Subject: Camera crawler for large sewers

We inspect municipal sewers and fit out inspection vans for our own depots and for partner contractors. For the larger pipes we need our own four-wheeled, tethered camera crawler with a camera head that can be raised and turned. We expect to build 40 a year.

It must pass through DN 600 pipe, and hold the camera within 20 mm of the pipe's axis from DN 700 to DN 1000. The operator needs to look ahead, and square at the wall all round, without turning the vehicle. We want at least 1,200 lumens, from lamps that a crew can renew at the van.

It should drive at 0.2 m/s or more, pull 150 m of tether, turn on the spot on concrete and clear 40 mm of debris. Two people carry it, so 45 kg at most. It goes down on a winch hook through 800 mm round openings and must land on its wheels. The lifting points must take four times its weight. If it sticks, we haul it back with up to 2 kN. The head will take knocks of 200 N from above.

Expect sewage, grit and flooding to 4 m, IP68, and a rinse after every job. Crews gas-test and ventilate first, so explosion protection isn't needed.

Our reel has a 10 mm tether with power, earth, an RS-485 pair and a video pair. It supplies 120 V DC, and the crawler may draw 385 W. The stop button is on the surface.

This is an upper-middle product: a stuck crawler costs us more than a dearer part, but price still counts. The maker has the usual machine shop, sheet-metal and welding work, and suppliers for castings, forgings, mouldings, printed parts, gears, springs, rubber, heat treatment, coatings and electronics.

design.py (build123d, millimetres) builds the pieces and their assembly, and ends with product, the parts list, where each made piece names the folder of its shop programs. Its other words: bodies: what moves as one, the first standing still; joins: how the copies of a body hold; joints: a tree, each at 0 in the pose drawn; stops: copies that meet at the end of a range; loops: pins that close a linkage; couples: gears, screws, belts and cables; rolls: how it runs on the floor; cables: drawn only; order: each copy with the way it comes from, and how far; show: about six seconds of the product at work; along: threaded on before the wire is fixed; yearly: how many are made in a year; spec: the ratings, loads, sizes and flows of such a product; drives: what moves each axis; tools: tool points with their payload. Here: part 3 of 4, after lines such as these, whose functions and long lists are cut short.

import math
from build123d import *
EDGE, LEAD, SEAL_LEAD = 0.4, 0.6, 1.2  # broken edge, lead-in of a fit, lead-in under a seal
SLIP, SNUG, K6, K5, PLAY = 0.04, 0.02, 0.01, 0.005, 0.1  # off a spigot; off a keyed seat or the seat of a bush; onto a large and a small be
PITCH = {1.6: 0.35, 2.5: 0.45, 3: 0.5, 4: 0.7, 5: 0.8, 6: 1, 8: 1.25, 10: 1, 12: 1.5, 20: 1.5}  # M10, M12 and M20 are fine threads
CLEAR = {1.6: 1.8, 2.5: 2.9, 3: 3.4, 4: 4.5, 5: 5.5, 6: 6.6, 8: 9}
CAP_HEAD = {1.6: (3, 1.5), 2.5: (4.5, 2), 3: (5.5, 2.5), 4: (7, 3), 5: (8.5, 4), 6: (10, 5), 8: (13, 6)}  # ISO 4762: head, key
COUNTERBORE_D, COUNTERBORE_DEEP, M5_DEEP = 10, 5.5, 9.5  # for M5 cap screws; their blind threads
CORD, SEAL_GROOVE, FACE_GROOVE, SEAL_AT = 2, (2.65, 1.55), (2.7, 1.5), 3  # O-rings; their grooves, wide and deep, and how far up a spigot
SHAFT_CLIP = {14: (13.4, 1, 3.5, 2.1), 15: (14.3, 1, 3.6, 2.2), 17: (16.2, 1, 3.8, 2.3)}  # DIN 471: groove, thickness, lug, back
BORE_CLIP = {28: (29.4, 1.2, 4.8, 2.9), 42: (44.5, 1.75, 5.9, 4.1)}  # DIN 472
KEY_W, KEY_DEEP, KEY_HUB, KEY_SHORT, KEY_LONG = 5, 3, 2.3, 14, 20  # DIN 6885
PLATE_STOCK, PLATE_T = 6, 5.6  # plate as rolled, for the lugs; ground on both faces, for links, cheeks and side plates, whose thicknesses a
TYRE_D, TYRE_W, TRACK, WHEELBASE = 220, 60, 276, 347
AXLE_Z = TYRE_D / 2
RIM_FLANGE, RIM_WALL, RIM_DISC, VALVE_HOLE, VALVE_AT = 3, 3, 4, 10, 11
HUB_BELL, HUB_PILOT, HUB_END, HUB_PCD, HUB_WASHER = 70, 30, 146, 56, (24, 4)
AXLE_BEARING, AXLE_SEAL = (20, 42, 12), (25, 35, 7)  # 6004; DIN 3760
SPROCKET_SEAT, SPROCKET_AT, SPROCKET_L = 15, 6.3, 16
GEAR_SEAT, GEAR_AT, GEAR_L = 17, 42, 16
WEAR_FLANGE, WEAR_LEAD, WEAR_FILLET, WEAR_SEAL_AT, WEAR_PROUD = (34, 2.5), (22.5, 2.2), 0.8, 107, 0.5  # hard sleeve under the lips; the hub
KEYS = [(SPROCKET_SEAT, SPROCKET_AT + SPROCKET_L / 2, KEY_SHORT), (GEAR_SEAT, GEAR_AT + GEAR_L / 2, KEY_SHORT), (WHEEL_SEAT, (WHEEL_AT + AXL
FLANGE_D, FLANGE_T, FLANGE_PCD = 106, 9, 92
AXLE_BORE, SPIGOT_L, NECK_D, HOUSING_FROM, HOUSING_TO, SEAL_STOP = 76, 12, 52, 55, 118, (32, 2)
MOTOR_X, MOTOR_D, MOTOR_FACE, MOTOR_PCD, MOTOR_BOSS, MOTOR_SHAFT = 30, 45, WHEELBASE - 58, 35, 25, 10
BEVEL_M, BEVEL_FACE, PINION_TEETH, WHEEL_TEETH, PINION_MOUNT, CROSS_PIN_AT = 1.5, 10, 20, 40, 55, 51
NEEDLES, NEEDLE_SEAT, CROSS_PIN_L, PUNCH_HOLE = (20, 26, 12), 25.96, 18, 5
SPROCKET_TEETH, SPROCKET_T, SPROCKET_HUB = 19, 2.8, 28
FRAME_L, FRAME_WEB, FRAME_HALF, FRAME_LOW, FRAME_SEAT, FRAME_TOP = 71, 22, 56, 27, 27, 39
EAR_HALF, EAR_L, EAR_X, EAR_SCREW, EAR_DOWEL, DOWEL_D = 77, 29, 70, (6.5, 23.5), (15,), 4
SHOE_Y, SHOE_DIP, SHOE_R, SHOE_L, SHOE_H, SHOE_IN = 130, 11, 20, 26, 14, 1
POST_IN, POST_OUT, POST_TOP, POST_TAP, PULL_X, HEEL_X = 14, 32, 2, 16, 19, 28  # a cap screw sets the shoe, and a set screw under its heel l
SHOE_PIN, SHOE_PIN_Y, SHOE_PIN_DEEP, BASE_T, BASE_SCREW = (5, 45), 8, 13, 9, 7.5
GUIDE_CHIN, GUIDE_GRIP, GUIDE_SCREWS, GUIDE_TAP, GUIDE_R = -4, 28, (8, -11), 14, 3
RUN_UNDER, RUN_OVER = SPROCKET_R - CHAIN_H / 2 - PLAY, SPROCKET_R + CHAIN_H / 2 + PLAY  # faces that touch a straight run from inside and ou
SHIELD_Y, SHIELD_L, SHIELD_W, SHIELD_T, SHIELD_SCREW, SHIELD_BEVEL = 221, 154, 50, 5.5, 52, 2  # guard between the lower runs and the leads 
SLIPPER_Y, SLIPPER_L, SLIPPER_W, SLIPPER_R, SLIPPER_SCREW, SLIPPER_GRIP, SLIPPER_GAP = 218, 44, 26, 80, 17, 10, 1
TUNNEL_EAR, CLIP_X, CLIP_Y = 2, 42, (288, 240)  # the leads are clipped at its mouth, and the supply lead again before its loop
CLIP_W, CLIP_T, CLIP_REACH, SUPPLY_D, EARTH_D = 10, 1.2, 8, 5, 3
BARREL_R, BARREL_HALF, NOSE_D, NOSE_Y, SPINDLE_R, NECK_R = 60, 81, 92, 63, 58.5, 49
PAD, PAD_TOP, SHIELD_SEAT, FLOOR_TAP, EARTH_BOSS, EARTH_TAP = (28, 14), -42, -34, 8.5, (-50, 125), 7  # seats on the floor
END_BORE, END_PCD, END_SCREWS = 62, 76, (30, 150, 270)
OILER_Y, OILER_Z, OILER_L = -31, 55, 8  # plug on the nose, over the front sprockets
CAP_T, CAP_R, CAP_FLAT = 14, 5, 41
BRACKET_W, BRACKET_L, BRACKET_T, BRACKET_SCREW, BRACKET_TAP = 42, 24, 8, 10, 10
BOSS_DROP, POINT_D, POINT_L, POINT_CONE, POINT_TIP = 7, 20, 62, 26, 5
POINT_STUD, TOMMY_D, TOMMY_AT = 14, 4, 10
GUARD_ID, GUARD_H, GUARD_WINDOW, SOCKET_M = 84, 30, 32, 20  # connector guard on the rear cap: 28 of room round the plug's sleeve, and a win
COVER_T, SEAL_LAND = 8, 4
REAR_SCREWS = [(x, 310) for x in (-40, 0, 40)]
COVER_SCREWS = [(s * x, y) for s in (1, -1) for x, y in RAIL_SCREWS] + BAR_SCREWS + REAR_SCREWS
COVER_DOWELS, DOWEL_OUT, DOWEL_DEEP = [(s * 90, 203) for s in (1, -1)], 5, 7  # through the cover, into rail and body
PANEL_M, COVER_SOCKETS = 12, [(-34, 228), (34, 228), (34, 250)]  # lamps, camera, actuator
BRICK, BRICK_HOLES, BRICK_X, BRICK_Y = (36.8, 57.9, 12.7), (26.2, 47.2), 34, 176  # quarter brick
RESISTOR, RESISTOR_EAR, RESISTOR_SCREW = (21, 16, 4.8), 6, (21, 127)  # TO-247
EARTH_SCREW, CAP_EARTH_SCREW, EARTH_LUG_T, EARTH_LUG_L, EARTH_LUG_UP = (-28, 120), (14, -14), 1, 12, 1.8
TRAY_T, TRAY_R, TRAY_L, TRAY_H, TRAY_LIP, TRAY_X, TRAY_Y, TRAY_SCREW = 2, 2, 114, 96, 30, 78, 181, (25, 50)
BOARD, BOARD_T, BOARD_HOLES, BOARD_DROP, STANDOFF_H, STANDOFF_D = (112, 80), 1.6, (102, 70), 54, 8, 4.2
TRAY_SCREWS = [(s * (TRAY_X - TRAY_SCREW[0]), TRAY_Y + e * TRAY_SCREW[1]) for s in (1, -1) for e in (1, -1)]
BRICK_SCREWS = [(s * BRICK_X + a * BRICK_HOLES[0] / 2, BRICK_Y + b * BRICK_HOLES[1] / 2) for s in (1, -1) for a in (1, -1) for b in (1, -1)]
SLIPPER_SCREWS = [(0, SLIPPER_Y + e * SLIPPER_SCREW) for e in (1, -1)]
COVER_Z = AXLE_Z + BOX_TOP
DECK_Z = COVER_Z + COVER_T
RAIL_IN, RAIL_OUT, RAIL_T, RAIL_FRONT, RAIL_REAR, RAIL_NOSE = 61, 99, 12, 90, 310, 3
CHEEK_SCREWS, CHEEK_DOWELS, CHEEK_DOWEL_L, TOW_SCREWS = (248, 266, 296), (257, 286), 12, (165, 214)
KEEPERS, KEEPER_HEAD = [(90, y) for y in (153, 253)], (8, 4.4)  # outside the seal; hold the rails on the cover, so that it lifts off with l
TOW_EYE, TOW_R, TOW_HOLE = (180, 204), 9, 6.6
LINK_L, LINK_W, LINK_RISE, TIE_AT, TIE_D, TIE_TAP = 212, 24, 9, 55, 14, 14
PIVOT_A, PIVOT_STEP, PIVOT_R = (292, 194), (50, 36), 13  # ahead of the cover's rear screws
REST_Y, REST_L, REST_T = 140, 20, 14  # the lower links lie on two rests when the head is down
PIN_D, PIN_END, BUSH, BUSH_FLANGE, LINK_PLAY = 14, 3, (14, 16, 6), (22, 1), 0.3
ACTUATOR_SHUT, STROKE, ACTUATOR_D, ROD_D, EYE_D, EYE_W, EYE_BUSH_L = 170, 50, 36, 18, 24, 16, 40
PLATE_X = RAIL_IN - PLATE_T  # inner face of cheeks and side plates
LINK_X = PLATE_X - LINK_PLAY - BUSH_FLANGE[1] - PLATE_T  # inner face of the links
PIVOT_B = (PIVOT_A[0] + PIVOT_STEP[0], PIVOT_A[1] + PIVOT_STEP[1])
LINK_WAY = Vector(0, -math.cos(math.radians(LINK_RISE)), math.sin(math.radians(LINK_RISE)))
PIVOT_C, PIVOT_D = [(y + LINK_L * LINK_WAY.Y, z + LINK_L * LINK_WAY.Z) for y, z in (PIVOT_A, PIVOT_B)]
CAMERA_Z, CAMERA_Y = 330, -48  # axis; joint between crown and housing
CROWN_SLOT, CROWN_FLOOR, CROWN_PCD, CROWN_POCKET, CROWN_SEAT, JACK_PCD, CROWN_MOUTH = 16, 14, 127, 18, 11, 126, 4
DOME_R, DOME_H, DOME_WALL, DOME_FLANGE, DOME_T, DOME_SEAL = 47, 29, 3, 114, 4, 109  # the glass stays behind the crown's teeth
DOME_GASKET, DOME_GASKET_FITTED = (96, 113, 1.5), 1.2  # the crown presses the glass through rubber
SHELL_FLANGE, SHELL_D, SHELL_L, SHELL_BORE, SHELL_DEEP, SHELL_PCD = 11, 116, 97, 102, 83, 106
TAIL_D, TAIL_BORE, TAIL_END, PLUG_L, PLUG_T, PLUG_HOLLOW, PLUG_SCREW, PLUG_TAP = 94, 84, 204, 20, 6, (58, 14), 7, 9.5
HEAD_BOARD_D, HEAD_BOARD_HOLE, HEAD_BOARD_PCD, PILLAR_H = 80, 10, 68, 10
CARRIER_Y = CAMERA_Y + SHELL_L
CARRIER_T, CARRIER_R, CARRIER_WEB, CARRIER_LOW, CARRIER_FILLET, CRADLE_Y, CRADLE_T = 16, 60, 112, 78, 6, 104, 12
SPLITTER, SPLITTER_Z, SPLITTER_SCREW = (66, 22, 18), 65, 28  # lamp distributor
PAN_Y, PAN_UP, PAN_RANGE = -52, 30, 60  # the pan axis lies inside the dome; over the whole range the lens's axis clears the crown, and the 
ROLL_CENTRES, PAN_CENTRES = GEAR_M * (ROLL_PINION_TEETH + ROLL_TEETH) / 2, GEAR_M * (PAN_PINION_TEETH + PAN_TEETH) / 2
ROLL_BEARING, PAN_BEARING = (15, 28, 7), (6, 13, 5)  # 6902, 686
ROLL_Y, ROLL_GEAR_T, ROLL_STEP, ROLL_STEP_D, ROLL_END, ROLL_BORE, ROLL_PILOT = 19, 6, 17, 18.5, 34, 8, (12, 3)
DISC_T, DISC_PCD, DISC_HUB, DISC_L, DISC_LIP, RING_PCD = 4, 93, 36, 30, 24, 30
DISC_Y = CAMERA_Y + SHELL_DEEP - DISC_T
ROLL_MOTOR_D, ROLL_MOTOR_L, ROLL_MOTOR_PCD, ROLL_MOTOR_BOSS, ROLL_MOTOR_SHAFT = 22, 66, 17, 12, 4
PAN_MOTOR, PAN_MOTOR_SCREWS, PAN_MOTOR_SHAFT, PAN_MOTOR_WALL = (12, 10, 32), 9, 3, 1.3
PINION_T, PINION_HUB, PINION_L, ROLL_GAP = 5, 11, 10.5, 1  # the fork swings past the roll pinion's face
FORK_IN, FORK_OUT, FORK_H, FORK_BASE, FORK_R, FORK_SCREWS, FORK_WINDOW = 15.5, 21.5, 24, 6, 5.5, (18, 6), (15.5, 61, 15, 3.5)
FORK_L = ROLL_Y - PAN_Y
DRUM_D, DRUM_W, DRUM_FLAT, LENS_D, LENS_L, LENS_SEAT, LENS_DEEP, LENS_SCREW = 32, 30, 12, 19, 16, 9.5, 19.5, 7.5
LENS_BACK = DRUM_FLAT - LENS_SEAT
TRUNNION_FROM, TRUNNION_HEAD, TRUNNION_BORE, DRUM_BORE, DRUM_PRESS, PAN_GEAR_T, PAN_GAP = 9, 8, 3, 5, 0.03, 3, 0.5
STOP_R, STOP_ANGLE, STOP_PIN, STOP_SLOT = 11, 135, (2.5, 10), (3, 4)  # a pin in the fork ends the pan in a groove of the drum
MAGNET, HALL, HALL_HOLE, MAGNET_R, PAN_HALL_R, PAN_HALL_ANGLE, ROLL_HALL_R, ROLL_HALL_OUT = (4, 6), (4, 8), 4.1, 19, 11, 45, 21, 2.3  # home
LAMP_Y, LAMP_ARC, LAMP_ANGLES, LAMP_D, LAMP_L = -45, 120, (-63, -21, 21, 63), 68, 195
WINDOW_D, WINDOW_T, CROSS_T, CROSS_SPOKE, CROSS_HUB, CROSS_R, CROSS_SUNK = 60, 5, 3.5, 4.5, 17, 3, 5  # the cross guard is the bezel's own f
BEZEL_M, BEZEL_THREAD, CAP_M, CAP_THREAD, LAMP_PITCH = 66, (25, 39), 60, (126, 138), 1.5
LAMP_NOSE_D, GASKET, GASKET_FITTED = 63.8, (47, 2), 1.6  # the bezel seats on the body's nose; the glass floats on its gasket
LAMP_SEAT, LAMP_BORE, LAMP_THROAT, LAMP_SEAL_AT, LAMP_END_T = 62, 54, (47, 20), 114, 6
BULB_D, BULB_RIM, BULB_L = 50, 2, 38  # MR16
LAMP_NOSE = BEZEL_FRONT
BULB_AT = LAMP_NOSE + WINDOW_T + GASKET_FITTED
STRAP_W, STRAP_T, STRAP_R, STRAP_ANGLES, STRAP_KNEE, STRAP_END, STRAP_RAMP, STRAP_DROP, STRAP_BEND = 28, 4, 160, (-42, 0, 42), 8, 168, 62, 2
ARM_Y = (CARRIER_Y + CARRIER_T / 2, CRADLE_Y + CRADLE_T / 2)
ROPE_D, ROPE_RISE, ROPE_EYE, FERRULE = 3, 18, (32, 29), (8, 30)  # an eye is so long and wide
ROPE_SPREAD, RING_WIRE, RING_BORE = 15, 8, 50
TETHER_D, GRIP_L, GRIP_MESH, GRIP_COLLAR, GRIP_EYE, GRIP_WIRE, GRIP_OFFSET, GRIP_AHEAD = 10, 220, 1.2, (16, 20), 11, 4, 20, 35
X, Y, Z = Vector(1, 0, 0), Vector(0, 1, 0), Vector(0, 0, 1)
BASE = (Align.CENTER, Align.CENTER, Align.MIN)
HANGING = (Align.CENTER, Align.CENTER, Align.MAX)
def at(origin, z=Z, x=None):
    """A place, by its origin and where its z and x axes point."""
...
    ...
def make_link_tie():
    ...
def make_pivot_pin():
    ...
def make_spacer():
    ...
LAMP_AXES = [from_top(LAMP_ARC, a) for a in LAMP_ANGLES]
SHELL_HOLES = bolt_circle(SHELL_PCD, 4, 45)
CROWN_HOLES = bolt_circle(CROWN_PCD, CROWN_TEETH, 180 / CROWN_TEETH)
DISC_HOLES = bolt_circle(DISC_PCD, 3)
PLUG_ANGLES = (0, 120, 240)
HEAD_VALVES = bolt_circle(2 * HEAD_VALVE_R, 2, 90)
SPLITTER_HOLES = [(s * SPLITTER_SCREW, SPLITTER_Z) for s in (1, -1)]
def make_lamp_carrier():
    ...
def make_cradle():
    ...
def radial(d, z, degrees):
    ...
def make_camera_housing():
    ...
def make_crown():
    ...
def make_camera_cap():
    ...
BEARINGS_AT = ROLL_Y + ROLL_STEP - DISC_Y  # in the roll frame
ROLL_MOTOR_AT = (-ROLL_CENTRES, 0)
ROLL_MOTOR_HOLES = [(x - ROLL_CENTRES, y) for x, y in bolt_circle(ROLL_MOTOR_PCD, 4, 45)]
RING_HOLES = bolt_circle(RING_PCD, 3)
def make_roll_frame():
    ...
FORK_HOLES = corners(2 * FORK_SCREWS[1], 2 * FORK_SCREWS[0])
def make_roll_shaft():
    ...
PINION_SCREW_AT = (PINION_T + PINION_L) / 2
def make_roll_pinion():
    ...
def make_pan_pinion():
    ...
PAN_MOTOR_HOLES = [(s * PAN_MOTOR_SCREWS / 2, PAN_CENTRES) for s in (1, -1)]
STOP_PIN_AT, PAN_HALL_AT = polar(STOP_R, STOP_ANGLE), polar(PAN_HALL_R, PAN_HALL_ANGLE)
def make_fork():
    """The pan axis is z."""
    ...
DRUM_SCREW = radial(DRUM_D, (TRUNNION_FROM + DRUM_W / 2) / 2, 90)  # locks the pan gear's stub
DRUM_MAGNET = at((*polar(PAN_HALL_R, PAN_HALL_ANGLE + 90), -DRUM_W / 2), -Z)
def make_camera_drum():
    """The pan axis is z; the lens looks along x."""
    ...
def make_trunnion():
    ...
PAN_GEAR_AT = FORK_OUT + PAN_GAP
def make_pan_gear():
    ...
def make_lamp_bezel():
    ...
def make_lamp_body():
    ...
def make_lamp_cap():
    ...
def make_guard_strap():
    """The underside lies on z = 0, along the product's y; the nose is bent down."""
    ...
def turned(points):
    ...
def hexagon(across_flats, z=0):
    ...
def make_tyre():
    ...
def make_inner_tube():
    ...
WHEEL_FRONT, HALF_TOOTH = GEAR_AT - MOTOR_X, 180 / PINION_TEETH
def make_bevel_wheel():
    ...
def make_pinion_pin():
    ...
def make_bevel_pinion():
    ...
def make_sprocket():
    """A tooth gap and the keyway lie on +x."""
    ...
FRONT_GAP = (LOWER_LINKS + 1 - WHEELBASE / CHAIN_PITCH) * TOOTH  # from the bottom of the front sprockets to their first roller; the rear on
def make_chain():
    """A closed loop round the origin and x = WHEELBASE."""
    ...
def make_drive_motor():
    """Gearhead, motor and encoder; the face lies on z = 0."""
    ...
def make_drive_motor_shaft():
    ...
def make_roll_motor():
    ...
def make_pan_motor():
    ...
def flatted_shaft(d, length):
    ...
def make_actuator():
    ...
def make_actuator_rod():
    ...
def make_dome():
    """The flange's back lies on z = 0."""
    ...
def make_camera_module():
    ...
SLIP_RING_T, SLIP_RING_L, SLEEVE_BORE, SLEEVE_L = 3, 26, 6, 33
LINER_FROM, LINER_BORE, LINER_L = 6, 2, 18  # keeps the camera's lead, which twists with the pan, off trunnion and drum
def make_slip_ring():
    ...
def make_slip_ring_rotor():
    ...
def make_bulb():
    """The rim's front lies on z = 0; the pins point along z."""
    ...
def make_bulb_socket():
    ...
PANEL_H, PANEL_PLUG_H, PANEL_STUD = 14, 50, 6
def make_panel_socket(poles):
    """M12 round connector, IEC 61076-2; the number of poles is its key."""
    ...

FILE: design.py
def make_panel_plug(poles):
    """In the socket's coordinates."""
    with BuildPart() as plug:
        revolve(half_section([(0, 5), (8.2, 5), (8.2, PANEL_H), (PANEL_M, PANEL_H), (PANEL_M, 6), (15, 6, 0.5), (15, 19, 1), (13, 19), (13, 36), (8, PANEL_PLUG_H), (0, PANEL_PLUG_H)]), Axis.Z)
        with Locations(*[(x, y, 5) for x, y in bolt_circle(5, poles)]):
            Cylinder(0.4, 8, align=BASE, mode=Mode.SUBTRACT)  # its contacts grip the pins
    return plug.part


SOCKET_H, PLUG_H = 20, 52
CONTACTS = [(0, 0), *bolt_circle(9, 6)]  # earth in the middle


def make_connector():
    with BuildPart() as socket:
        revolve(half_section([(0, -11), (SOCKET_M, -11, 1), (SOCKET_M, 0), (22, 0), (22, SOCKET_H, 0.5), (16, SOCKET_H), (16, 8), (0, 8)]), Axis.Z)
        extrude(hexagon(26), 5)
        with Locations(*[(x, y, 8) for x, y in CONTACTS]):
            Cylinder(0.8, 8, align=BASE)
    return socket.part


def make_plug():
    """In the connector's coordinates."""
    with BuildPart() as plug:
        revolve(half_section([(0, 8), (15.8, 8), (15.8, SOCKET_H), (22, SOCKET_H), (22, 9), (28, 9, 1), (28, 27, 2), (21, 27), (21, 38), (12, PLUG_H), (0, PLUG_H)]), Axis.Z)
        with Locations(*[(x, y, 8) for x, y in CONTACTS]):
            Cylinder(0.85, 9, align=BASE, mode=Mode.SUBTRACT)
        with Locations(*[(x, y, 9) for x, y in bolt_circle(30, 12)]):
            Cylinder(2, 18, align=BASE, mode=Mode.SUBTRACT)  # flutes of the locking sleeve
    return plug.part


def make_fill_valve():
    with BuildPart() as valve:
        revolve(half_section([(0, -9), (10, -9, 0.8), (10, 1), (16, 1), (16, 6, 1), (11, 6), (11, 3), (4, 3), (4, 5.5), (0, 5.5)]), Axis.Z)
    return valve.part


def make_relief_valve():
    with BuildPart() as valve:
        revolve(half_section([(0, -12), (10, -12, 0.8), (10, 1), (16, 1), (16, 4, 1), (0, 4)]), Axis.Z)
        extrude(hexagon(5, 4), -2.5, mode=Mode.SUBTRACT)
    return valve.part


def make_converter():
    """The leads leave both ends: the input's at -y, the output's at +y."""
    with BuildPart() as brick:
        Box(*BRICK, align=BASE)
        with Locations(*[(x, y, BRICK[2]) for x, y in corners(*BRICK_HOLES)]):
            Drilled(CLEAR[3], BRICK[2])
    return brick.part


def make_brake_resistor():
    """The screw hole lies on z; the leads leave toward +x."""
    with BuildPart() as resistor:
        with Locations((-RESISTOR_EAR, 0)):
            Box(*RESISTOR, align=(Align.MIN, Align.CENTER, Align.MIN))
        Hole(CLEAR[3] / 2, RESISTOR[2])
    return resistor.part


def make_earth_lug():
    """The ring lies on z = 0; the barrel points along x."""
    with BuildPart() as lug:
        extrude(round_about([(0, 0, 3.5), (EARTH_LUG_L / 2, 0, 1.5)]), EARTH_LUG_T)
        with Locations(at((EARTH_LUG_L / 2, 0, EARTH_LUG_UP), X)):
            Cylinder(1.7, EARTH_LUG_L / 2, align=BASE)
        Hole(1.6, EARTH_LUG_T)
    return lug.part


def clip_loop(d):
    """The middle of the lead in its clip, from the foot of its screw."""
    return Vector(CLIP_REACH + d / 2, 0, CLIP_T + d / 2)


def make_clip(d):
    """Loop clamp, drawn shut; the screw lies on z, the loop toward +x."""
    loop = (clip_loop(d).X, clip_loop(d).Z)
    with BuildPart() as clip:
        with BuildSketch(Plane.XZ):
            with Locations((-CLIP_W / 2, 0)):
                Rectangle(CLIP_W / 2 + loop[0], 2 * CLIP_T, align=(Align.MIN, Align.MIN))
            with Locations(loop):
                Circle(d / 2 + CLIP_T)
                Circle(d / 2, mode=Mode.SUBTRACT)
        extrude(amount=CLIP_W / 2, both=True)
        fillet(clip.edges().filter_by(Axis.Z).group_by(Axis.X)[0], 0.4 * CLIP_W)
        Hole(CLEAR[4] / 2, 2 * CLIP_T)
    return clip.part


SPLITTER_OUT = [(x, 6) for x in (-20, -11, 11, 20)]
SPLITTER_IN = (15.5, -1)


def make_distributor():
    with BuildPart() as block:
        with BuildSketch():
            RectangleRounded(*SPLITTER[:2], 4)
            with Locations(*[(x, 0) for x, _ in SPLITTER_HOLES]):
                Circle(CLEAR[4] / 2, mode=Mode.SUBTRACT)
        extrude(amount=SPLITTER[2])
        with Locations(*[(x, y, SPLITTER[2]) for x, y in SPLITTER_OUT + [SPLITTER_IN]]):
            Cylinder(4, 5, align=BASE)
    return block.part


SHACKLE_BOW, SHACKLE_R, SHACKLE_WIRE, SHACKLE_EYE = 17, 6.5, 5, 5.6


def make_shackle():
    """D shackle with its pin along z; the bow reaches along x."""
    with BuildPart() as shackle:
        with BuildLine(Plane.XZ) as path:
            Line((0, SHACKLE_R), (SHACKLE_BOW, SHACKLE_R))
            ThreePointArc((SHACKLE_BOW, SHACKLE_R), (SHACKLE_BOW + SHACKLE_R, 0), (SHACKLE_BOW, -SHACKLE_R))
            Line((SHACKLE_BOW, -SHACKLE_R), (0, -SHACKLE_R))
        with BuildSketch(Plane.YZ):
            with Locations((0, SHACKLE_R)):
                Circle(SHACKLE_WIRE / 2)
        sweep(path=path.line)
        with Locations((0, 0, SHACKLE_R), (0, 0, -SHACKLE_R)):
            Cylinder(6, SHACKLE_EYE)
        Hole(3, 2 * SHACKLE_R)
    return shackle.part


def make_shackle_pin():
    out = SHACKLE_R + SHACKLE_EYE / 2
    return turned([(0, -out), (6, -out, 0.5), (6, out), (9, out), (9, out + 3, 1), (0, out + 3)])


def make_ferrule():
    """Swaged on the rope and its tail, which lie side by side along y."""
    d, long = FERRULE
    with BuildPart() as ferrule:
        revolve(half_section([(0, 0), (d, 0, LEAD), (d, long, LEAD), (0, long)]), Axis.Z)
        with BuildSketch():
            SlotOverall(2 * ROPE_D, ROPE_D, rotation=90)
        extrude(amount=long, mode=Mode.SUBTRACT)
    return ferrule.part


RING_R = (RING_BORE + RING_WIRE) / 2


def make_tether_grip():
    (collar, long), mesh = GRIP_COLLAR, TETHER_D + 2 * GRIP_MESH
    middle, root = Vector(0, -GRIP_OFFSET, -GRIP_AHEAD), Vector(0, -collar / 2 - GRIP_WIRE / 4, long / 2)
    with BuildPart() as grip:
        revolve(half_section([(TETHER_D, 0), (collar, 0, 1), (collar, long, 1), (mesh, long), (mesh, GRIP_L, LEAD), (TETHER_D, GRIP_L)]), Axis.Z)
        with Locations(at(middle, X)):
            Torus(GRIP_EYE, GRIP_WIRE / 2)
        with Locations(at(root, middle - root)):
            Cylinder(0.75 * GRIP_WIRE, (middle - root).length - GRIP_EYE + GRIP_WIRE / 4, align=BASE)  # the wires, laid together
    return grip.part


def make_lowering_eye():
    """Welded ring: it takes both ropes, the stocking's eye and the winch's hook."""
    with BuildPart() as eye_ring:
        Torus(RING_R, RING_WIRE / 2)
    return eye_ring.part


def make_cover_seal():
    path = mouth(SEAL_LAND).outer_wire()
    with BuildPart() as seal:
        with BuildSketch(Plane(path @ 0, z_dir=path % 0)):
            Circle(1)
        sweep(path=path)
    return seal.part


def make_lip_seal():
    d, outside, wide = AXLE_SEAL
    return turned([(d, 0.4), (d + 3, 0), (outside, 0, 0.5), (outside, wide, 0.5), (outside - 4, wide), (outside - 4, 2), (d + 4, 2), (d + 5.5, wide - 0.4), (d + 3, wide - 0.4), (d, 5), (d + 2.8, 1.6)])


def make_bush():
    (d, outside, long), (flange, thick) = BUSH, BUSH_FLANGE
    return turned([(d + SLIP, thick - long, 0.3), (outside, thick - long, 0.4), (outside, 0), (flange, 0), (flange, thick), (d + SLIP, thick, 0.3)])


def make_pillar():
    with BuildPart() as pillar:
        extrude(hexagon(5.5), PILLAR_H)
        Cylinder(1.5, 6, align=HANGING)
        with Locations((0, 0, PILLAR_H)):
            Drilled(3, 6)
    return pillar.part


# ================================================================ standard parts
def cap_screw(d, length):  # ISO 4762
    head, key = CAP_HEAD[d]
    with BuildPart() as screw:
        revolve(half_section([(0, -length), (d, -length, 0.12 * d), (d, 0), (head, 0), (head, d, 0.08 * d), (0, d)]), Axis.Z)
        extrude(hexagon(key, d), -0.55 * d, mode=Mode.SUBTRACT)
    return screw.part


def sunk_screw(d, length):  # ISO 10642
    with BuildPart() as screw:
        revolve(half_section([(0, -length), (d, -length, 0.12 * d), (d, -0.62 * d), (2.24 * d, 0), (0, 0)]), Axis.Z)
        extrude(hexagon(CAP_HEAD[d][1] - 1), -0.44 * d, mode=Mode.SUBTRACT)
    return screw.part


def button_screw(d, length):  # ISO 7380
    with BuildPart() as screw:
        revolve(half_section([(0, -length), (d, -length, 0.12 * d), (d, 0), (1.9 * d, 0), (1.9 * d, 0.08 * d), (1.4 * d, 0.42 * d, -0.8 * d), (0.76 * d, 0.55 * d), (0, 0.55 * d)]), Axis.Z)
        extrude(hexagon(0.6 * d, 0.55 * d), -0.3 * d, mode=Mode.SUBTRACT)
    return screw.part


def set_screw(d, length):  # ISO 4026
    with BuildPart() as screw:
        revolve(half_section([(0, -length), (d, -length, 0.12 * d), (d, 0), (0, 0)]), Axis.Z)
        extrude(hexagon(d / 2), -0.5 * d, mode=Mode.SUBTRACT)
    return screw.part

def lock_nut():  # ISO 7040 M5
    with BuildPart() as nut:
        extrude(hexagon(8), 4.7)
        revolve(half_section([(0, 4.7), (7.5, 4.7), (7.5, 5.6), (6.4, 6.2), (0, 6.2)]), Axis.Z)
        Hole(2.5)
    return nut.part


def ring(bore, outside, high, edge=0):
    return turned([(bore, 0, edge), (outside, 0, edge), (outside, high, edge), (bore, high, edge)])


def rod(d, length):
    return turned([(0, 0), (d, 0, EDGE), (d, length, EDGE), (0, length)])


def bearing_rings(d, outside, wide):
    middle = d + 0.32 * (outside - d)
    return turned([(d, 0, 0.3), (middle, 0), (middle, wide), (d, wide, 0.3)]), turned([(middle + 0.2, 0), (outside, 0, 0.3), (outside, wide, 0.3), (middle + 0.2, wide)])


def o_ring(bore):
    with BuildPart() as seal:
        Torus((bore + CORD) / 2, CORD / 2)
    return seal.part


def key(length):
    with BuildPart() as part:
        with BuildSketch():
            SlotOverall(length, KEY_W)
        extrude(amount=KEY_W)
    return part.part


def circlip(floor, thick, lug, back, way):
    """Sprung into its groove; way is 1 on a shaft and -1 in a bore."""
    r, middle = floor / 2, floor / 2 + way * lug / 2
    lugs = [polar(middle, s * math.degrees(1.1 * lug / middle) - 90) for s in (1, -1)]
    with BuildPart() as clip:
        with BuildSketch():
            Circle(r)
            with Locations((0, way * 0.2 * back)):  # off centre: it thins toward its lugs
                Circle(r + way * 0.8 * back, mode=Mode.ADD if way > 0 else Mode.SUBTRACT)
            with Locations(*lugs):
                Circle(0.55 * lug)
                Circle(0.2 * lug, mode=Mode.SUBTRACT)
            Circle(r, mode=Mode.SUBTRACT if way > 0 else Mode.INTERSECT)
            Rectangle(1.2 * lug, 2 * floor, align=(Align.CENTER, Align.MAX), mode=Mode.SUBTRACT)
        extrude(amount=thick)
    return clip.part


# ================================================================ places
def up(z):
    return Pos(0, 0, z)


def spots(place, points, z, way=Z):
    """Places at (x, y) points of a place, at height z."""
    return [place * at((x, y, z), way) for x, y in points]


def key_place(d, middle):
    return at((d / 2 - KEY_DEEP, 0, middle), X, Z)


SIDES = (1, -1)  # left, right
SEAL_MIDDLE = SEAL_AT + SEAL_GROOVE[0] / 2
BODY = up(AXLE_Z)
AXLES = [at((0, y, AXLE_Z), X * s, (0, *polar(1, -90 - gap))) for y, gap in ((0, FRONT_GAP), (WHEELBASE, 0)) for s in SIDES]  # front left, front right, rear left, rear right
HOUSINGS, WHEELS = [BODY * face * up(-BARREL_HALF) for face in AXLE_FACES], [axle * up(TRACK / 2) for axle in AXLES]
NOSE, TAIL = [BODY * face for face in END_FACES]
BRACKET = NOSE * at((0, CAP_FLAT, 0), Y, -X)
FRAME = at((0, MOTOR_FACE + FRAME_WEB, AXLE_Z), -Y, X)
MOTORS = [at((s * MOTOR_X, MOTOR_FACE, AXLE_Z), Y, X * s) for s in SIDES]
PINIONS = [at((s * MOTOR_X, WHEELBASE, AXLE_Z), -Y, X * s) * Rot(0, 0, HALF_TOOTH) for s in SIDES]
GUIDE = at((0, 0, AXLE_Z), X, Y)
TENSIONER, SHIELD = BODY * Pos(0, SHOE_Y, PAD_TOP), BODY * Pos(0, SHIELD_Y, SHIELD_SEAT)
SHOES = [at((0, SHOE_Y, AXLE_Z + RUN_OVER - SHOE_DIP), X * s, Y * s) for s in SIDES]
COVER, DECK = up(COVER_Z), up(DECK_Z)
TRAYS = [at((s * TRAY_X, TRAY_Y, COVER_Z), -X * s, -Y * s) for s in SIDES]
BOARDS = [tray * Pos(0, -BOARD_DROP, STANDOFF_H) for tray in TRAYS]  # drive board, power board
EARTH_POST = BODY * Pos(*EARTH_BOSS, PAD_TOP)
EARTHS = [at((*EARTH_SCREW, COVER_Z), -Z, -X), TAIL * CAP_EARTH, EARTH_POST * Rot(0, 0, 90), EARTH_POST * up(EARTH_LUG_T) * Rot(0, 0, 140)]  # cover, rear cap, two on the body
CLIPS = [BODY * at((x, y, PAD_TOP + z), Z, -X * x) for (x, y), z in zip(CLIP_HOLES, (TUNNEL_EAR, TUNNEL_EAR, 0))]  # supply lead, earth wire, supply lead
BRAKE = at((*RESISTOR_SCREW, COVER_Z), -Z, X)
LAMP_SOCKET, CAMERA_SOCKET, LIFT_SOCKET = spots(DECK, COVER_SOCKETS, 0)
BRICKS = [at((s * BRICK_X, BRICK_Y, COVER_Z), -Z, X) for s in SIDES]
PLATES = [at((x, 0, 0), X, Y) for x in (PLATE_X, -RAIL_IN)]
RESTS = [at((x, 0, 0), X, Y) for x in (RAIL_IN - REST_T, -RAIL_IN)]
LUGS = [at((x, 0, 0), X, Y) for x in (RAIL_OUT, -RAIL_OUT - PLATE_STOCK)]
SHACKLE_WAY = Vector(0, *polar(1, ROPE_RISE))
SHACKLES = [at((s * (RAIL_OUT + PLATE_STOCK / 2), *TOW_EYE), -X * s, SHACKLE_WAY) for s in SIDES]
PIVOTS = [Vector(0, *p) for p in (PIVOT_A, PIVOT_B, PIVOT_C, PIVOT_D)]
A, B, C, D = PIVOTS
LINKS = [at(start + X * s * LINK_X, X * s, way) for start, way in ((C, -LINK_WAY), (B, LINK_WAY)) for s in SIDES]  # lower pair, upper pair
TIES = [C - LINK_WAY * TIE_AT, B + LINK_WAY * TIE_AT]
PUSH = (D - A).normalized()
ROD_OUT = (D - A).length - ACTUATOR_SHUT
ACTUATOR = at(A, PUSH, X)
CAMERA = at((0, CAMERA_Y, CAMERA_Z), Y, Z)
CROWN = at((0, CAMERA_Y, CAMERA_Z), -Y, Z)
CAMERA_CAP = CAMERA * up(TAIL_END)
HEAD_BOARD = CAMERA_CAP * at((0, 0, -PLUG_L - PILLAR_H), -Z, X)
CARRIER = at((0, CARRIER_Y + CARRIER_T, CAMERA_Z), -Y, X)
CRADLE = at((0, CRADLE_Y + CRADLE_T, CAMERA_Z), -Y, X)
DISTRIBUTOR = CARRIER * at((0, SPLITTER_Z, 0), -Z, -X)
LAMPS = [at((x, LAMP_Y, CAMERA_Z + z), Y, Z) for x, z in LAMP_AXES]
STRAP_WAYS = [Vector(x, 0, z) for x, z in (from_top(1, a) for a in STRAP_ANGLES)]
STRAPS = [at(Z * CAMERA_Z + way * STRAP_R, way, Y.cross(way)) for way in STRAP_WAYS]
DISC = at((0, DISC_Y, CAMERA_Z), Y, Z)
ROLL = at((0, ROLL_Y, CAMERA_Z), Y, Z)
ROLL_MOTOR = DISC * at((*ROLL_MOTOR_AT, DISC_T), -Z, X)
ROLL_PINION = ROLL * Pos(*ROLL_MOTOR_AT, ROLL_GAP) * Rot(0, 0, 180)
PAN = Vector(0, PAN_Y, CAMERA_Z)
FORK = at(PAN, X, -Z)
LOOK = Vector(0, *polar(1, 180 - PAN_UP))
DRUM = at(PAN, X, LOOK)
PAN_MOTOR_PLACE = FORK * Pos(0, PAN_CENTRES, FORK_IN)
PAN_PINION = FORK * Pos(0, PAN_CENTRES, PAN_GEAR_AT) * Rot(0, 0, 90)
HALLS = [DISC * Pos(ROLL_HALL_R, 0, -ROLL_HALL_OUT), FORK * at((*PAN_HALL_AT, -FORK_IN), -Z)]  # roll, pan
CONNECTOR = TAIL * up(CAP_T)
CAMERA_SOCKETS = [CAMERA_SOCKET, CAMERA_CAP * up(PLUG_T)]
LAMP_SOCKETS = [*[lamp * up(LAMP_L) for lamp in LAMPS], LAMP_SOCKET]
GRIP = at((0, 620, 160), (0, *polar(1, -35)), X)
HOIST = GRIP * at((0, -GRIP_OFFSET, (GRIP_WIRE + RING_WIRE) / 2 - GRIP_EYE - GRIP_AHEAD - RING_R), Y, Z)
ROPE_KNEES = [Vector(s * 68, 350, 259) for s in SIDES]
SHACKLE_BENDS = [shackle.position + SHACKLE_WAY * (SHACKLE_BOW + SHACKLE_R - (SHACKLE_WIRE + ROPE_D) / 2) for shackle in SHACKLES]
ROPE_EYES = [at(bend, knee - bend, (knee - bend).cross(Z)) for bend, knee in zip(SHACKLE_BENDS, ROPE_KNEES)]  # on the shackles, then on the ring; z runs along the rope, and the loop lies in y and z
ROPE_EYES += [HOIST * Rot(0, 0, 180 - s * ROPE_SPREAD) * at(X * (RING_BORE - ROPE_D) / 2, X, Y) for s in SIDES]

# Plugs on the boards, in the boards' coordinates
# On each board, plugs with unlike pins differ in series or in their number of ways.
# Those with a lead from the floor stand at the front edge, where they pass ahead of the motors as the cover goes on.
PLUG_ROW, PLUG_COLUMN, MATED = 28, 50.5, {"VH": 16.5, "XH": 9.8, "PH": 8}  # JST, with their heights
POWER_PLUGS = {"tether": ("VH", (-PLUG_COLUMN, 0)), "12 V": ("VH", (-39, PLUG_ROW)), "lamps": ("VH", (-18, PLUG_ROW)), "data": ("XH", (14, PLUG_ROW)), "drive converter": ("VH", (32, PLUG_ROW)), "lamp converter": ("XH", (42, PLUG_ROW))}
DRIVE_PLUGS = {"supply": ("VH", (42, PLUG_ROW)), "data": ("XH", (0, PLUG_ROW)), "lift": ("XH", (-19, PLUG_ROW)), "camera": ("XH", (-38, PLUG_ROW)), "brake": ("XH", (PLUG_COLUMN, 4)),
               "left motor": ("VH", (PLUG_COLUMN, -8)), "right motor": ("VH", (PLUG_COLUMN, -20)), "right encoder": ("XH", (40, -33)), "left encoder": ("XH", (26, -33))}
HEAD_PLUGS = {"lead": ("PH", (0, 20)), "roll": ("PH", (-22, -22)), "slip ring": ("PH", (2, -22)), "roll home": ("PH", (22, 22))}

if __name__ == "__main__":
    axle_inner, axle_outer = bearing_rings(*AXLE_BEARING)
    roll_inner, roll_outer = bearing_rings(*ROLL_BEARING)
    pan_inner, pan_outer = bearing_rings(*PAN_BEARING)
    m3x6, m5x12, m5x16, spigot_seal = cap_screw(3, 6), cap_screw(5, 12), cap_screw(5, 16), o_ring(END_BORE - 2 * CORD)
    clip_15 = circlip(*SHAFT_CLIP[15], 1)

    def copies(piece, places):
        return [place * piece for place in places]

    assembly = Compound(children=[
        BODY * make_body(),  # Body-1
        BODY * VALVES[0] * make_relief_valve(),  # Relief valve-1
        BODY * VALVES[1] * make_fill_valve(),  # Fill valve-1
        CAMERA_CAP * Pos(*HEAD_VALVES[0], PLUG_T) * make_relief_valve(),  # Relief valve-2
        CAMERA_CAP * Pos(*HEAD_VALVES[1], PLUG_T) * make_fill_valve(),  # Fill valve-2
        BODY * OILER * set_screw(10, OILER_L),  # Oil plug-1
        NOSE * make_nose_cap(),  # Nose cap-1
        TAIL * make_rear_cap(),  # Rear cap-1
        *copies(spigot_seal, [end * up(SEAL_MIDDLE - SPIGOT_L) for end in (NOSE, TAIL)]),  # End cap seal
        *copies(m5x16, [p for end in (NOSE, TAIL) for p in spots(end, END_HOLES, CAP_T - COUNTERBORE_DEEP)]),  # End cap screw
        BRACKET * make_front_bracket(),  # Front bracket-1
        *copies(sunk_screw(4, 16), spots(BRACKET, BRACKET_HOLES, BRACKET_T - PLAY)),  # Bracket screw
        NOSE * Pos(0, -BOSS_DROP, CAP_T) * make_pointed_boss(),  # Pointed boss-1
        CONNECTOR * make_connector(),  # Connector-1
        CONNECTOR * make_plug(),  # Plug-1
        FRAME * make_drive_frame(),  # Drive frame-1
        *copies(cap_screw(6, 20), spots(BODY, EAR_SCREWS, FRAME_TOP)),  # Frame screw
        *copies(rod(DOWEL_D, 20), spots(BODY, EAR_DOWELS, FRAME_TOP - 20)),  # Frame dowel
        GUIDE * make_chain_guide(),  # Chain guide-1
        *copies(cap_screw(5, 40), [GUIDE * hole * at(-Z * GUIDE_GRIP, -Z) for hole in GUIDE_HOLES]),  # Guide screw
        SHIELD * make_chain_guard(),  # Chain guard-1
        *copies(sunk_screw(4, 12), spots(BODY, SHIELD_HOLES, SHIELD_SEAT + SHIELD_T - PLAY)),  # Chain guard screw
        BODY * make_lead_tunnel(),  # Lead tunnel-1
        *copies(make_clip(SUPPLY_D), CLIPS[::2]),  # Lead clip
        CLIPS[1] * make_clip(EARTH_D),  # Earth clip-1
        *copies(cap_screw(4, 10), [clip * up(2 * CLIP_T) for clip in CLIPS]),  # Clip screw
        TENSIONER * make_tensioner_base(),  # Tensioner base-1
        *copies(sunk_screw(5, 16), spots(BODY, BASE_HOLES, PAD_TOP + BASE_T - PLAY)),  # Tensioner screw
        *copies(rod(*SHOE_PIN), spots(TENSIONER, SHOE_PIN_HOLES, POST_H - SHOE_PIN_DEEP)),  # Shoe pin
        *copies(make_tensioner_shoe(), SHOES),  # Tensioner shoe
        *copies(cap_screw(5, 40), [shoe * at(SHOE_HOLES[0][0], Y) for shoe in SHOES]),  # Setting screw
        *copies(set_screw(5, 30), spots(TENSIONER, [(s * HEEL_X, 0) for s in SIDES], POST_H + 30)),  # Locking screw
        *copies(make_drive_motor(), MOTORS),  # Drive motor
        *copies(cap_screw(4, 30), [p for motor in MOTORS for p in spots(motor, MOTOR_HOLES, FRAME_WEB)]),  # Drive motor screw
        *copies(make_drive_motor_shaft(), MOTORS),  # Drive motor shaft
        *copies(ring(NEEDLES[0] + SLIP, *NEEDLES[1:], 0.3), [motor * up(FRAME_WEB - NEEDLES[2]) for motor in MOTORS]),  # Pinion bearing
        *copies(make_bevel_pinion(), PINIONS),  # Bevel pinion
        *copies(make_pinion_pin(), [p * radial(CROSS_PIN_L, CROSS_PIN_AT, 90 - HALF_TOOTH) * Rot(Z=90) for p in PINIONS]),  # Pinion pin
        *copies(make_axle_housing(), HOUSINGS),  # Axle housing
        *copies(o_ring(AXLE_BORE - 2 * CORD), [a * up(BARREL_HALF - SPIGOT_L + SEAL_MIDDLE) for a in AXLES]),  # Housing seal
        *copies(m5x12, [p for a in HOUSINGS for p in spots(a, FLANGE_HOLES, BARREL_HALF + FLANGE_T - COUNTERBORE_DEEP)]),  # Housing screw
        *copies(make_lip_seal(), [a * at(Z * (SEALS_TO - AXLE_SEAL[2]), way) for a in AXLES for way in (Z, -Z)]),  # Lip seal
        *copies(axle_outer, [a * up(z) for a in AXLES for z in (INNER_BEARING, OUTER_BEARING)]),  # Axle bearing outer ring
        *copies(axle_inner, [a * up(z) for a in AXLES for z in (INNER_BEARING, OUTER_BEARING)]),  # Axle bearing inner ring
        *copies(circlip(*BORE_CLIP[42], -1), [a * at(Z * (INNER_BEARING - PLAY), -Z) for a in AXLES]),  # Axle bearing circlip
        *copies(make_stub_axle(), AXLES),  # Stub axle
        *copies(o_ring(AXLE_BEARING[0] - 2 * CORD), [a * up(WEAR_SEAL_AT + SEAL_GROOVE[0] / 2) for a in AXLES]),  # Sleeve seal
        *copies(make_wear_sleeve(), AXLES),  # Wear sleeve
        *copies(key(KEY_SHORT), [a * key_place(*KEYS[0][:2]) for a in AXLES]),  # Sprocket key
        *copies(make_sprocket(), [a * up(SPROCKET_AT) for a in AXLES]),  # Sprocket
        *copies(clip_15, [a * at(Z * SPROCKET_AT, -Z) for a in AXLES]),  # Sprocket circlip
        *copies(key(KEY_SHORT), [a * key_place(*KEYS[1][:2]) for a in AXLES[2:]]),  # Bevel key
        *copies(make_bevel_wheel(), [a * up(MOTOR_X) for a in AXLES[2:]]),  # Bevel wheel
        *copies(circlip(*SHAFT_CLIP[17], 1), [a * at(Z * GEAR_AT, -Z) for a in AXLES[2:]]),  # Bevel circlip
        *copies(make_chain(), [at((s * (SPROCKET_AT + SPROCKET_T / 2), 0, AXLE_Z), X, Y) for s in SIDES]),  # Chain
        *copies(key(KEY_LONG), [a * key_place(*KEYS[2][:2]) for a in AXLES]),  # Wheel key
        *copies(make_wheel_hub(), AXLES),  # Wheel hub
        *copies(make_hub_washer(), [a * up(HUB_END) for a in AXLES]),  # Hub washer
        *copies(cap_screw(6, 20), [a * up(HUB_END + HUB_WASHER[1]) for a in AXLES]),  # Hub screw
        *copies(make_inner_rim(), [w * at((0, 0, 0), -Z, X) for w in WHEELS]),  # Inner rim
        *copies(make_outer_rim(), WHEELS),  # Outer rim
        *copies(sunk_screw(5, 16), [p for w in WHEELS for p in spots(w, RIM_BOLTS, PLAY - RIM_DISC, -Z)]),  # Rim bolt
        *copies(lock_nut(), [p for w in WHEELS for p in spots(w, RIM_BOLTS, RIM_DISC)]),  # Rim nut
        *copies(make_tyre(), WHEELS),  # Tyre
        *copies(make_inner_tube(), WHEELS),  # Inner tube
        *copies(cap_screw(6, 20), [p for w in WHEELS for p in spots(w, HUB_HOLES, RIM_DISC)]),  # Rim screw
        COVER * make_cover(),  # Cover-1
        COVER * up(-FACE_GROOVE[1] / 2) * make_cover_seal(),  # Cover seal-1
        *copies(m5x16, spots(DECK, REAR_SCREWS, 0)),  # Cover screw
        *copies(rod(DOWEL_D, COVER_T + 2 * DOWEL_OUT), spots(COVER, COVER_DOWELS, -DOWEL_OUT)),  # Cover dowel
        *copies(make_panel_socket(4), LAMP_SOCKETS),  # Lamp socket
        *copies(make_panel_plug(4), LAMP_SOCKETS),  # Lamp plug
        *copies(make_panel_socket(8), CAMERA_SOCKETS),  # Camera socket
        *copies(make_panel_plug(8), CAMERA_SOCKETS),  # Camera plug
        LIFT_SOCKET * make_panel_socket(5),  # Lift socket-1
        LIFT_SOCKET * make_panel_plug(5),  # Lift plug-1
        at((0, SLIPPER_Y, COVER_Z), -X, Y) * make_chain_slipper(),  # Chain slipper-1
        *copies(cap_screw(3, 14), spots(COVER, SLIPPER_SCREWS, -SLIPPER_GRIP, -Z)),  # Slipper screw
        BRICKS[0] * make_converter(),  # Drive converter-1
        BRICKS[1] * make_converter(),  # Lamp converter-1
        *copies(cap_screw(3, 16), spots(COVER, BRICK_SCREWS, -BRICK[2], -Z)),  # Converter screw
        BRAKE * make_brake_resistor(),  # Brake resistor-1
        BRAKE * up(RESISTOR[2]) * cap_screw(3, 8),  # Resistor screw-1
        *copies(make_earth_lug(), EARTHS),  # Earth lug
        *copies(cap_screw(3, 5), [earth * up(EARTH_LUG_T) for earth in EARTHS[:2]]),  # Earth screw
        EARTHS[3] * up(EARTH_LUG_T) * cap_screw(3, 8),  # Body earth screw-1
        *copies(make_board_tray(), TRAYS),  # Board tray
        *copies(m3x6, spots(COVER, TRAY_SCREWS, -TRAY_T, -Z)),  # Tray screw
        *copies(ring(3, STANDOFF_D, STANDOFF_H), [p for tray in TRAYS for p in spots(tray, TRAY_HOLES, 0)]),  # Standoff
        BOARDS[0] * make_drive_board(),  # Drive board-1
        BOARDS[1] * make_power_board(),  # Power board-1
        *copies(m3x6, [p for board in BOARDS for p in spots(board, corners(*BOARD_HOLES), BOARD_T)]),  # Board screw
        DECK * make_left_rail(),  # Left rail-1
        DECK * make_right_rail(),  # Right rail-1
        *copies(cap_screw(4, 14), spots(DECK, KEEPER_HOLES, RAIL_T - KEEPER_HEAD[1])),  # Rail keeper screw
        DECK * make_cross_bar(),  # Cross bar-1
        *copies(cap_screw(5, 22), spots(DECK, COVER_SCREWS[:-len(REAR_SCREWS)], RAIL_T - COUNTERBORE_DEEP)),  # Rail screw
        *copies(make_cheek(), PLATES),  # Cheek
        *copies(m5x16, [at((s * PLATE_X, *p), -X * s) for s in SIDES for p in CHEEK_HOLES]),  # Cheek screw
        *copies(rod(DOWEL_D, CHEEK_DOWEL_L), [at((s * PLATE_X, *p), X * s) for s in SIDES for p in CHEEK_PINS]),  # Cheek dowel
        *copies(make_lift_rest(), RESTS),  # Lift rest
        *copies(cap_screw(5, 22), [at((s * (RAIL_IN - REST_T), REST_Y, SCREW_Z), -X * s) for s in SIDES]),  # Rest screw
        *copies(make_tow_lug(), LUGS),  # Tow lug
        *copies(button_screw(5, 16), [at((s * (RAIL_OUT + PLATE_STOCK), *p), X * s) for s in SIDES for p in TOW_HOLES]),  # Lug screw
        *copies(make_shackle(), SHACKLES),  # Shackle
        *copies(make_shackle_pin(), SHACKLES),  # Shackle pin
        *copies(make_ferrule(), [place * up(ROPE_EYE[0]) for place in ROPE_EYES]),  # Ferrule
        GRIP * make_tether_grip(),  # Tether grip-1
        HOIST * make_lowering_eye(),  # Lowering eye-1
        *copies(make_link(), LINKS),  # Link
        *copies(make_bush(), [p for link in LINKS for p in spots(link, LINK_EYES, PLATE_T)]),  # Bush
        *copies(make_link_tie(), [at(p, X) for p in TIES]),  # Link tie
        *copies(sunk_screw(6, 16), [link * Pos(TIE_AT, 0, PLATE_T - PLAY) for link in LINKS]),  # Tie screw
        *copies(make_pivot_pin(), [at(p, X) for p in PIVOTS]),  # Pivot pin
        *copies(circlip(*SHAFT_CLIP[PIN_D], 1), [at(p + X * s * (RAIL_IN + PLAY), X * s, Y) for p in PIVOTS for s in SIDES]),  # Pivot circlip
        *copies(make_spacer(), [at(p + X * s * EYE_W / 2, X * s) for p in (A, D) for s in SIDES]),  # Spacer
        ACTUATOR * make_actuator(),  # Actuator-1
        ACTUATOR * up(ROD_OUT) * make_actuator_rod(),  # Actuator rod-1
        *copies(ring(PIN_D + SLIP, BUSH[1], EYE_BUSH_L, 0.3), [at(p - X * EYE_BUSH_L / 2, X) for p in (A, D)]),  # Eye bush
        *copies(make_side_plate(), PLATES),  # Side plate
        *copies(button_screw(5, 16), [at((s * RAIL_IN, *p), X * s) for s in SIDES for p in SIDE_HOLES]),  # Side plate screw
        CARRIER * make_lamp_carrier(),  # Lamp carrier-1
        CRADLE * make_cradle(),  # Cradle-1
        CAMERA * make_camera_housing(),  # Camera housing-1
        *copies(cap_screw(5, 25), spots(CAMERA, SHELL_HOLES, SHELL_L + CARRIER_T)),  # Camera screw
        CAMERA * up(FACE_GROOVE[1] / 2) * o_ring(DOME_SEAL - CORD),  # Dome seal-1
        CROWN * make_dome(),  # Dome-1
        CROWN * up(DOME_T + (DOME_GASKET_FITTED - DOME_GASKET[2]) / 2) * ring(*DOME_GASKET),  # Dome gasket-1
        CROWN * make_crown(),  # Crown-1
        *copies(cap_screw(8, 20), spots(CROWN, CROWN_HOLES, CROWN_SEAT)),  # Crown screw
        CAMERA_CAP * make_camera_cap(),  # Camera cap-1
        CAMERA_CAP * up(SEAL_MIDDLE - PLUG_L) * o_ring(TAIL_BORE - 2 * CORD),  # Camera cap seal-1
        *copies(sunk_screw(4, 12), [CAMERA_CAP * radial(TAIL_D - 2 * PLAY, -PLUG_SCREW, a) for a in PLUG_ANGLES]),  # Camera cap screw
        *copies(make_pillar(), spots(CAMERA_CAP, PILLARS, -PLUG_L, -Z)),  # Pillar
        HEAD_BOARD * make_head_board(),  # Head board-1
        *copies(m3x6, spots(HEAD_BOARD, PILLARS, BOARD_T)),  # Head board screw
        DISC * make_roll_frame(),  # Roll frame-1
        *copies(cap_screw(3, 10), spots(DISC, DISC_HOLES, 0, -Z)),  # Roll frame screw
        *copies(roll_outer, [DISC * up(BEARINGS_AT + k * ROLL_BEARING[2]) for k in (0, 1)]),  # Roll bearing outer ring
        *copies(roll_inner, [DISC * up(BEARINGS_AT + k * ROLL_BEARING[2]) for k in (0, 1)]),  # Roll bearing inner ring
        DISC * at(Z * (BEARINGS_AT - PLAY), -Z) * circlip(*BORE_CLIP[28], -1),  # Roll bearing circlip-1
        ROLL * make_roll_shaft(),  # Roll shaft-1
        ROLL * up(ROLL_STEP + 2 * ROLL_BEARING[2] + PLAY) * clip_15,  # Roll shaft circlip-1
        ROLL_MOTOR * make_roll_motor(),  # Roll motor-1
        *copies(cap_screw(2.5, 8), spots(DISC, ROLL_MOTOR_HOLES, 0, -Z)),  # Roll motor screw
        ROLL_MOTOR * Rot(0, 0, 180) * flatted_shaft(ROLL_MOTOR_SHAFT, DISC_Y + DISC_T - ROLL_Y - ROLL_GAP),  # Roll motor shaft-1
        ROLL_PINION * make_roll_pinion(),  # Roll pinion-1
        ROLL_PINION * radial(ROLL_MOTOR_SHAFT + 7, PINION_SCREW_AT, 0) * set_screw(2.5, 4),  # Pinion set screw-1
        PAN_PINION * radial(PAN_MOTOR_SHAFT + 7, PINION_SCREW_AT, 0) * set_screw(2.5, 4),  # Pinion set screw-2
        DISC * up(DISC_L) * make_slip_ring(),  # Slip ring-1
        DISC * up(DISC_L) * make_slip_ring_rotor(),  # Slip ring rotor-1

        FORK * at((0, FORK_L - FORK_BASE - 1, 0), Y) * ring(SLEEVE_BORE, ROLL_BORE - SLIP, SLEEVE_L),  # Cable sleeve-1
        *copies(cap_screw(2.5, 6), spots(DISC, RING_HOLES, DISC_L + SLIP_RING_T)),  # Slip ring screw
        FORK * make_fork(),  # Fork-1
        *copies(cap_screw(3, 12), spots(ROLL, FORK_HOLES, ROLL_GEAR_T)),  # Fork screw
        FORK * Pos(*STOP_PIN_AT, -FORK_OUT) * rod(*STOP_PIN),  # Stop pin-1
        *copies(rod(*HALL), HALLS),  # Home switch
        *copies(rod(*MAGNET), [ROLL * Pos(MAGNET_R, 0), DRUM * DRUM_MAGNET * up(-MAGNET[1])]),  # Home magnet
        *copies(pan_outer, [FORK * at(Z * s * FORK_OUT, -Z * s) for s in SIDES]),  # Pan bearing outer ring
        *copies(pan_inner, [FORK * at(Z * s * FORK_OUT, -Z * s) for s in SIDES]),  # Pan bearing inner ring
        PAN_MOTOR_PLACE * make_pan_motor(),  # Pan motor-1
        *copies(cap_screw(1.6, 3), spots(FORK, PAN_MOTOR_HOLES, FORK_IN + PAN_MOTOR_WALL)),  # Pan motor screw
        PAN_MOTOR_PLACE * Rot(0, 0, 90) * flatted_shaft(PAN_MOTOR_SHAFT, PAN_GEAR_AT + PINION_L - FORK_IN),  # Pan motor shaft-1
        PAN_PINION * make_pan_pinion(),  # Pan pinion-1
        DRUM * make_camera_drum(),  # Camera drum-1
        at(PAN, X, Y) * make_pan_gear(),  # Pan gear-1
        at(PAN, -X) * make_trunnion(),  # Trunnion-1
        at(PAN, -X) * up(LINER_FROM) * ring(LINER_BORE, TRUNNION_BORE - SLIP, LINER_L),  # Trunnion liner-1
        DRUM * at((LENS_BACK, 0, 0), X) * make_camera_module(),  # Camera module-1
        DRUM * Pos(LENS_SCREW, 0, LENS_D / 2 + 5) * set_screw(3, 5),  # Camera set screw-1
        DRUM * DRUM_SCREW * up(12 + (DRUM_BORE + DRUM_PRESS - DRUM_D) / 2) * set_screw(3, 12),  # Pan gear set screw-1
        *copies(make_lamp_body(), LAMPS),  # Lamp body
        *copies(make_lamp_bezel(), LAMPS),  # Lamp bezel
        *copies(rod(WINDOW_D, WINDOW_T), [lamp * up(LAMP_NOSE) for lamp in LAMPS]),  # Lamp window
        *copies(ring(GASKET[0], WINDOW_D, GASKET[1]), [lamp * up(BULB_AT - (GASKET_FITTED + GASKET[1]) / 2) for lamp in LAMPS]),  # Window seal
        *copies(make_bulb(), [lamp * up(BULB_AT) for lamp in LAMPS]),  # Bulb
        *copies(make_bulb_socket(), [lamp * up(BULB_AT + BULB_L) for lamp in LAMPS]),  # Bulb socket
        *copies(o_ring(LAMP_SEAT - 2 * CORD), [lamp * up(LAMP_SEAL_AT + SEAL_GROOVE[0] / 2) for lamp in LAMPS]),  # Lamp cap seal
        *copies(make_lamp_cap(), LAMPS),  # Lamp cap
        DISTRIBUTOR * make_distributor(),  # Lamp distributor-1
        *copies(cap_screw(4, 30), spots(DISTRIBUTOR, [(x, 0) for x, _ in SPLITTER_HOLES], SPLITTER[2])),  # Distributor screw
        *copies(make_guard_strap(), STRAPS),  # Guard strap
        *copies(sunk_screw(5, 16), [strap * Pos(0, y, STRAP_T - PLAY) for strap in STRAPS for y in ARM_Y]),  # Strap screw
    ])


# ================================================================ product
def made(name, material, finish, **more):
    return {name: {"folder": name.lower().replace(" ", "_"), "material": material, "finish": finish, **more}}


def unit(sold_as, material, finish, grams, **more):
    return {"bought": sold_as, "material": material, "finish": finish, "grams": grams, **more}


def standard(sold_as, *names, finish="stainless steel"):
    return {name: {"bought": sold_as, "finish": finish, **({"material": "stainless steel 316"} if finish == "stainless steel" else {})} for name in names}


def thread(male, d, start, end, where=(0, 0), pitch=None):
    return {"male": male, "d": d, "pitch": pitch or PITCH[d], "from": [*where, start], "to": [*where, end]}


def n(name, *numbers):
    return [f"{name}-{k}" for k in numbers]


def upto(name, count):
    return n(name, *range(1, count + 1))


def lot(name, which, each):
    """The which-th lot of copies, each so many."""
    return n(name, *range((which - 1) * each + 1, which * each + 1))


def put(names, way=None, travel=40, **more):
    step = {"put": [names] if isinstance(names, str) else names, **more}
    return {**step, "from": list(way), "travel": travel} if way is not None else step


def group(name, *steps):
    return {"group": name, "steps": list(steps)}


def spot(place, x=0.0, y=0.0, z=0.0):
    return (place * Pos(x, y, z)).position


def way_of(place, axis=Z):
    return spot(place, *axis) - place.position


def hinge(name, on, moves, place, axis, **more):
    return {"name": name, "type": "hinge", "on": on, "moves": moves, "at": list(place), "axis": list(axis), **more}


ALU, SHEET, BAR, DRY_BAR, BRASS = "aluminium 6061-T6", "stainless steel 304", "stainless steel 316", "stainless steel 303", "brass C360"
BLACK, GREY, DULL, BRIGHT = "#23262e anodised aluminium", "#85827c anodised aluminium", "#6b665e anodised aluminium", "stainless steel"
DRIVE_MOTOR = "planetary gear motor 45 mm, 48 V 90 W, 70:1, 43 rpm, 14 N m, with encoder, shaft 10 x 32 with cross hole"
ROLL_UNIT = "planetary gear motor 22 mm, 12 V 3 W, 20 rpm, 0.5 N m, with encoder"
PAN_UNIT = "micro metal gear motor N20, 12 V, 1000:1, 20 rpm, 0.2 N m, long shaft, with encoder"
LIFT_UNIT = "tubular linear actuator 36 mm, 48 V 0.7 A, 1500 N, 4 mm/s, stroke 50, IP68, self-locking to 3000 N, with end switches and potentiometer"
TYRE_UNIT, RING_UNIT, SHACKLE_UNIT = "pneumatic tyre 2.50-4 with inner tube, 220 x 60, 75 kg at 2 bar", "capsule slip ring, 12 ways, 2 A, flange 36", "D shackle 5 mm, stainless, with screw pin"
GRIP_UNIT = "cable stocking for 10 mm cable, stainless wire mesh 220 long, with offset eye on a welded ring 8 x 50, breaks at 10 kN"
KEYED = {"Lamp": "T-coded, 4 poles, 63 V 12 A", "Camera": "A-coded, 8 poles, screened, 60 V 2 A", "Lift": "B-coded, 5 poles, 60 V 4 A"}  # no plug fits another's socket, nor the tether's

PIECES = {
    **made("Body", "brass CC754S", "#564b42 patinated metal"), **made("Nose cap", ALU, "#30343c anodised aluminium"), **made("Rear cap", ALU, BLACK), **made("Front bracket", SHEET, BRIGHT),
    **made("Pointed boss", BRASS, "brass", threads=[thread(True, 12, -3, -POINT_STUD)]), **made("Drive frame", ALU, "aluminium"), **made("Axle housing", ALU, BLACK), **made("Stub axle", BAR, BRIGHT),
    **made("Wheel hub", ALU, BLACK), **made("Hub washer", BAR, BRIGHT), **made("Inner rim", ALU, DULL), **made("Outer rim", ALU, DULL), **made("Cover", ALU, BLACK), **made("Chain slipper", "acetal (POM)", "white plastic"),
    **made("Board tray", "aluminium 5052-H32", "aluminium"), **made("Drive board", "FR4", "green"), **made("Power board", "FR4", "green"), **made("Head board", "FR4", "green"),
    **made("Left rail", ALU, GREY), **made("Right rail", ALU, GREY), **made("Cross bar", ALU, DULL), **made("Cheek", SHEET, BRIGHT), **made("Tow lug", SHEET, BRIGHT), **made("Link", SHEET, BRIGHT),
    **made("Link tie", BAR, BRIGHT), **made("Pivot pin", BAR, BRIGHT), **made("Spacer", "acetal (POM)", "black plastic"), **made("Side plate", SHEET, BRIGHT), **made("Lamp carrier", ALU, BLACK),
    **made("Cradle", ALU, BLACK), **made("Camera housing", ALU, BLACK), **made("Crown", ALU, "#96948f anodised aluminium"), **made("Camera cap", ALU, BLACK), **made("Roll frame", ALU, BLACK),
    **made("Roll shaft", BRASS, "brass"), **made("Roll pinion", DRY_BAR, BRIGHT), **made("Pan pinion", DRY_BAR, BRIGHT), **made("Fork", ALU, BLACK), **made("Camera drum", ALU, BLACK),
    **made("Pan gear", BRASS, "brass"), **made("Trunnion", BRASS, "brass"),
    **made("Lamp body", ALU, GREY, threads=[thread(True, BEZEL_M, *BEZEL_THREAD, pitch=LAMP_PITCH), thread(True, CAP_M, *CAP_THREAD, pitch=LAMP_PITCH)]),
    **made("Lamp bezel", ALU, GREY, threads=[thread(False, BEZEL_M, BEZEL_THREAD[0] - 1, BEZEL_THREAD[1], pitch=LAMP_PITCH)]),
    **made("Lamp cap", ALU, GREY, threads=[thread(False, CAP_M, CAP_THREAD[0] - 2, CAP_THREAD[1] + 1, pitch=LAMP_PITCH)]),
    **made("Guard strap", "stainless spring steel 301", BRIGHT), **made("Wear sleeve", "stainless steel 420", BRIGHT), **made("Lift rest", "acetal (POM)", "black plastic"), **made("Lead tunnel", "PA12", "white plastic"),
    **made("Tensioner base", ALU, "aluminium"), **made("Tensioner shoe", "acetal (POM)", "white plastic"), **made("Chain guide", "acetal (POM)", "white plastic"), **made("Chain guard", "acetal (POM)", "white plastic"),
    "Tyre": unit(TYRE_UNIT, "rubber", "#3c3c3a rubber", 520), "Inner tube": unit(TYRE_UNIT, "butyl rubber", "black rubber", 130),
    "Drive motor": unit(DRIVE_MOTOR, "steel", "steel", 950, threads=[thread(False, 4, 0, -9, p) for p in MOTOR_HOLES]), "Drive motor shaft": unit(DRIVE_MOTOR, "steel", "steel", 26),
    "Roll motor": unit(ROLL_UNIT, "steel", "steel", 100, threads=[thread(False, 2.5, 0, -5, p) for p in bolt_circle(ROLL_MOTOR_PCD, 4, 45)]), "Roll motor shaft": unit(ROLL_UNIT, "steel", "steel", 2),
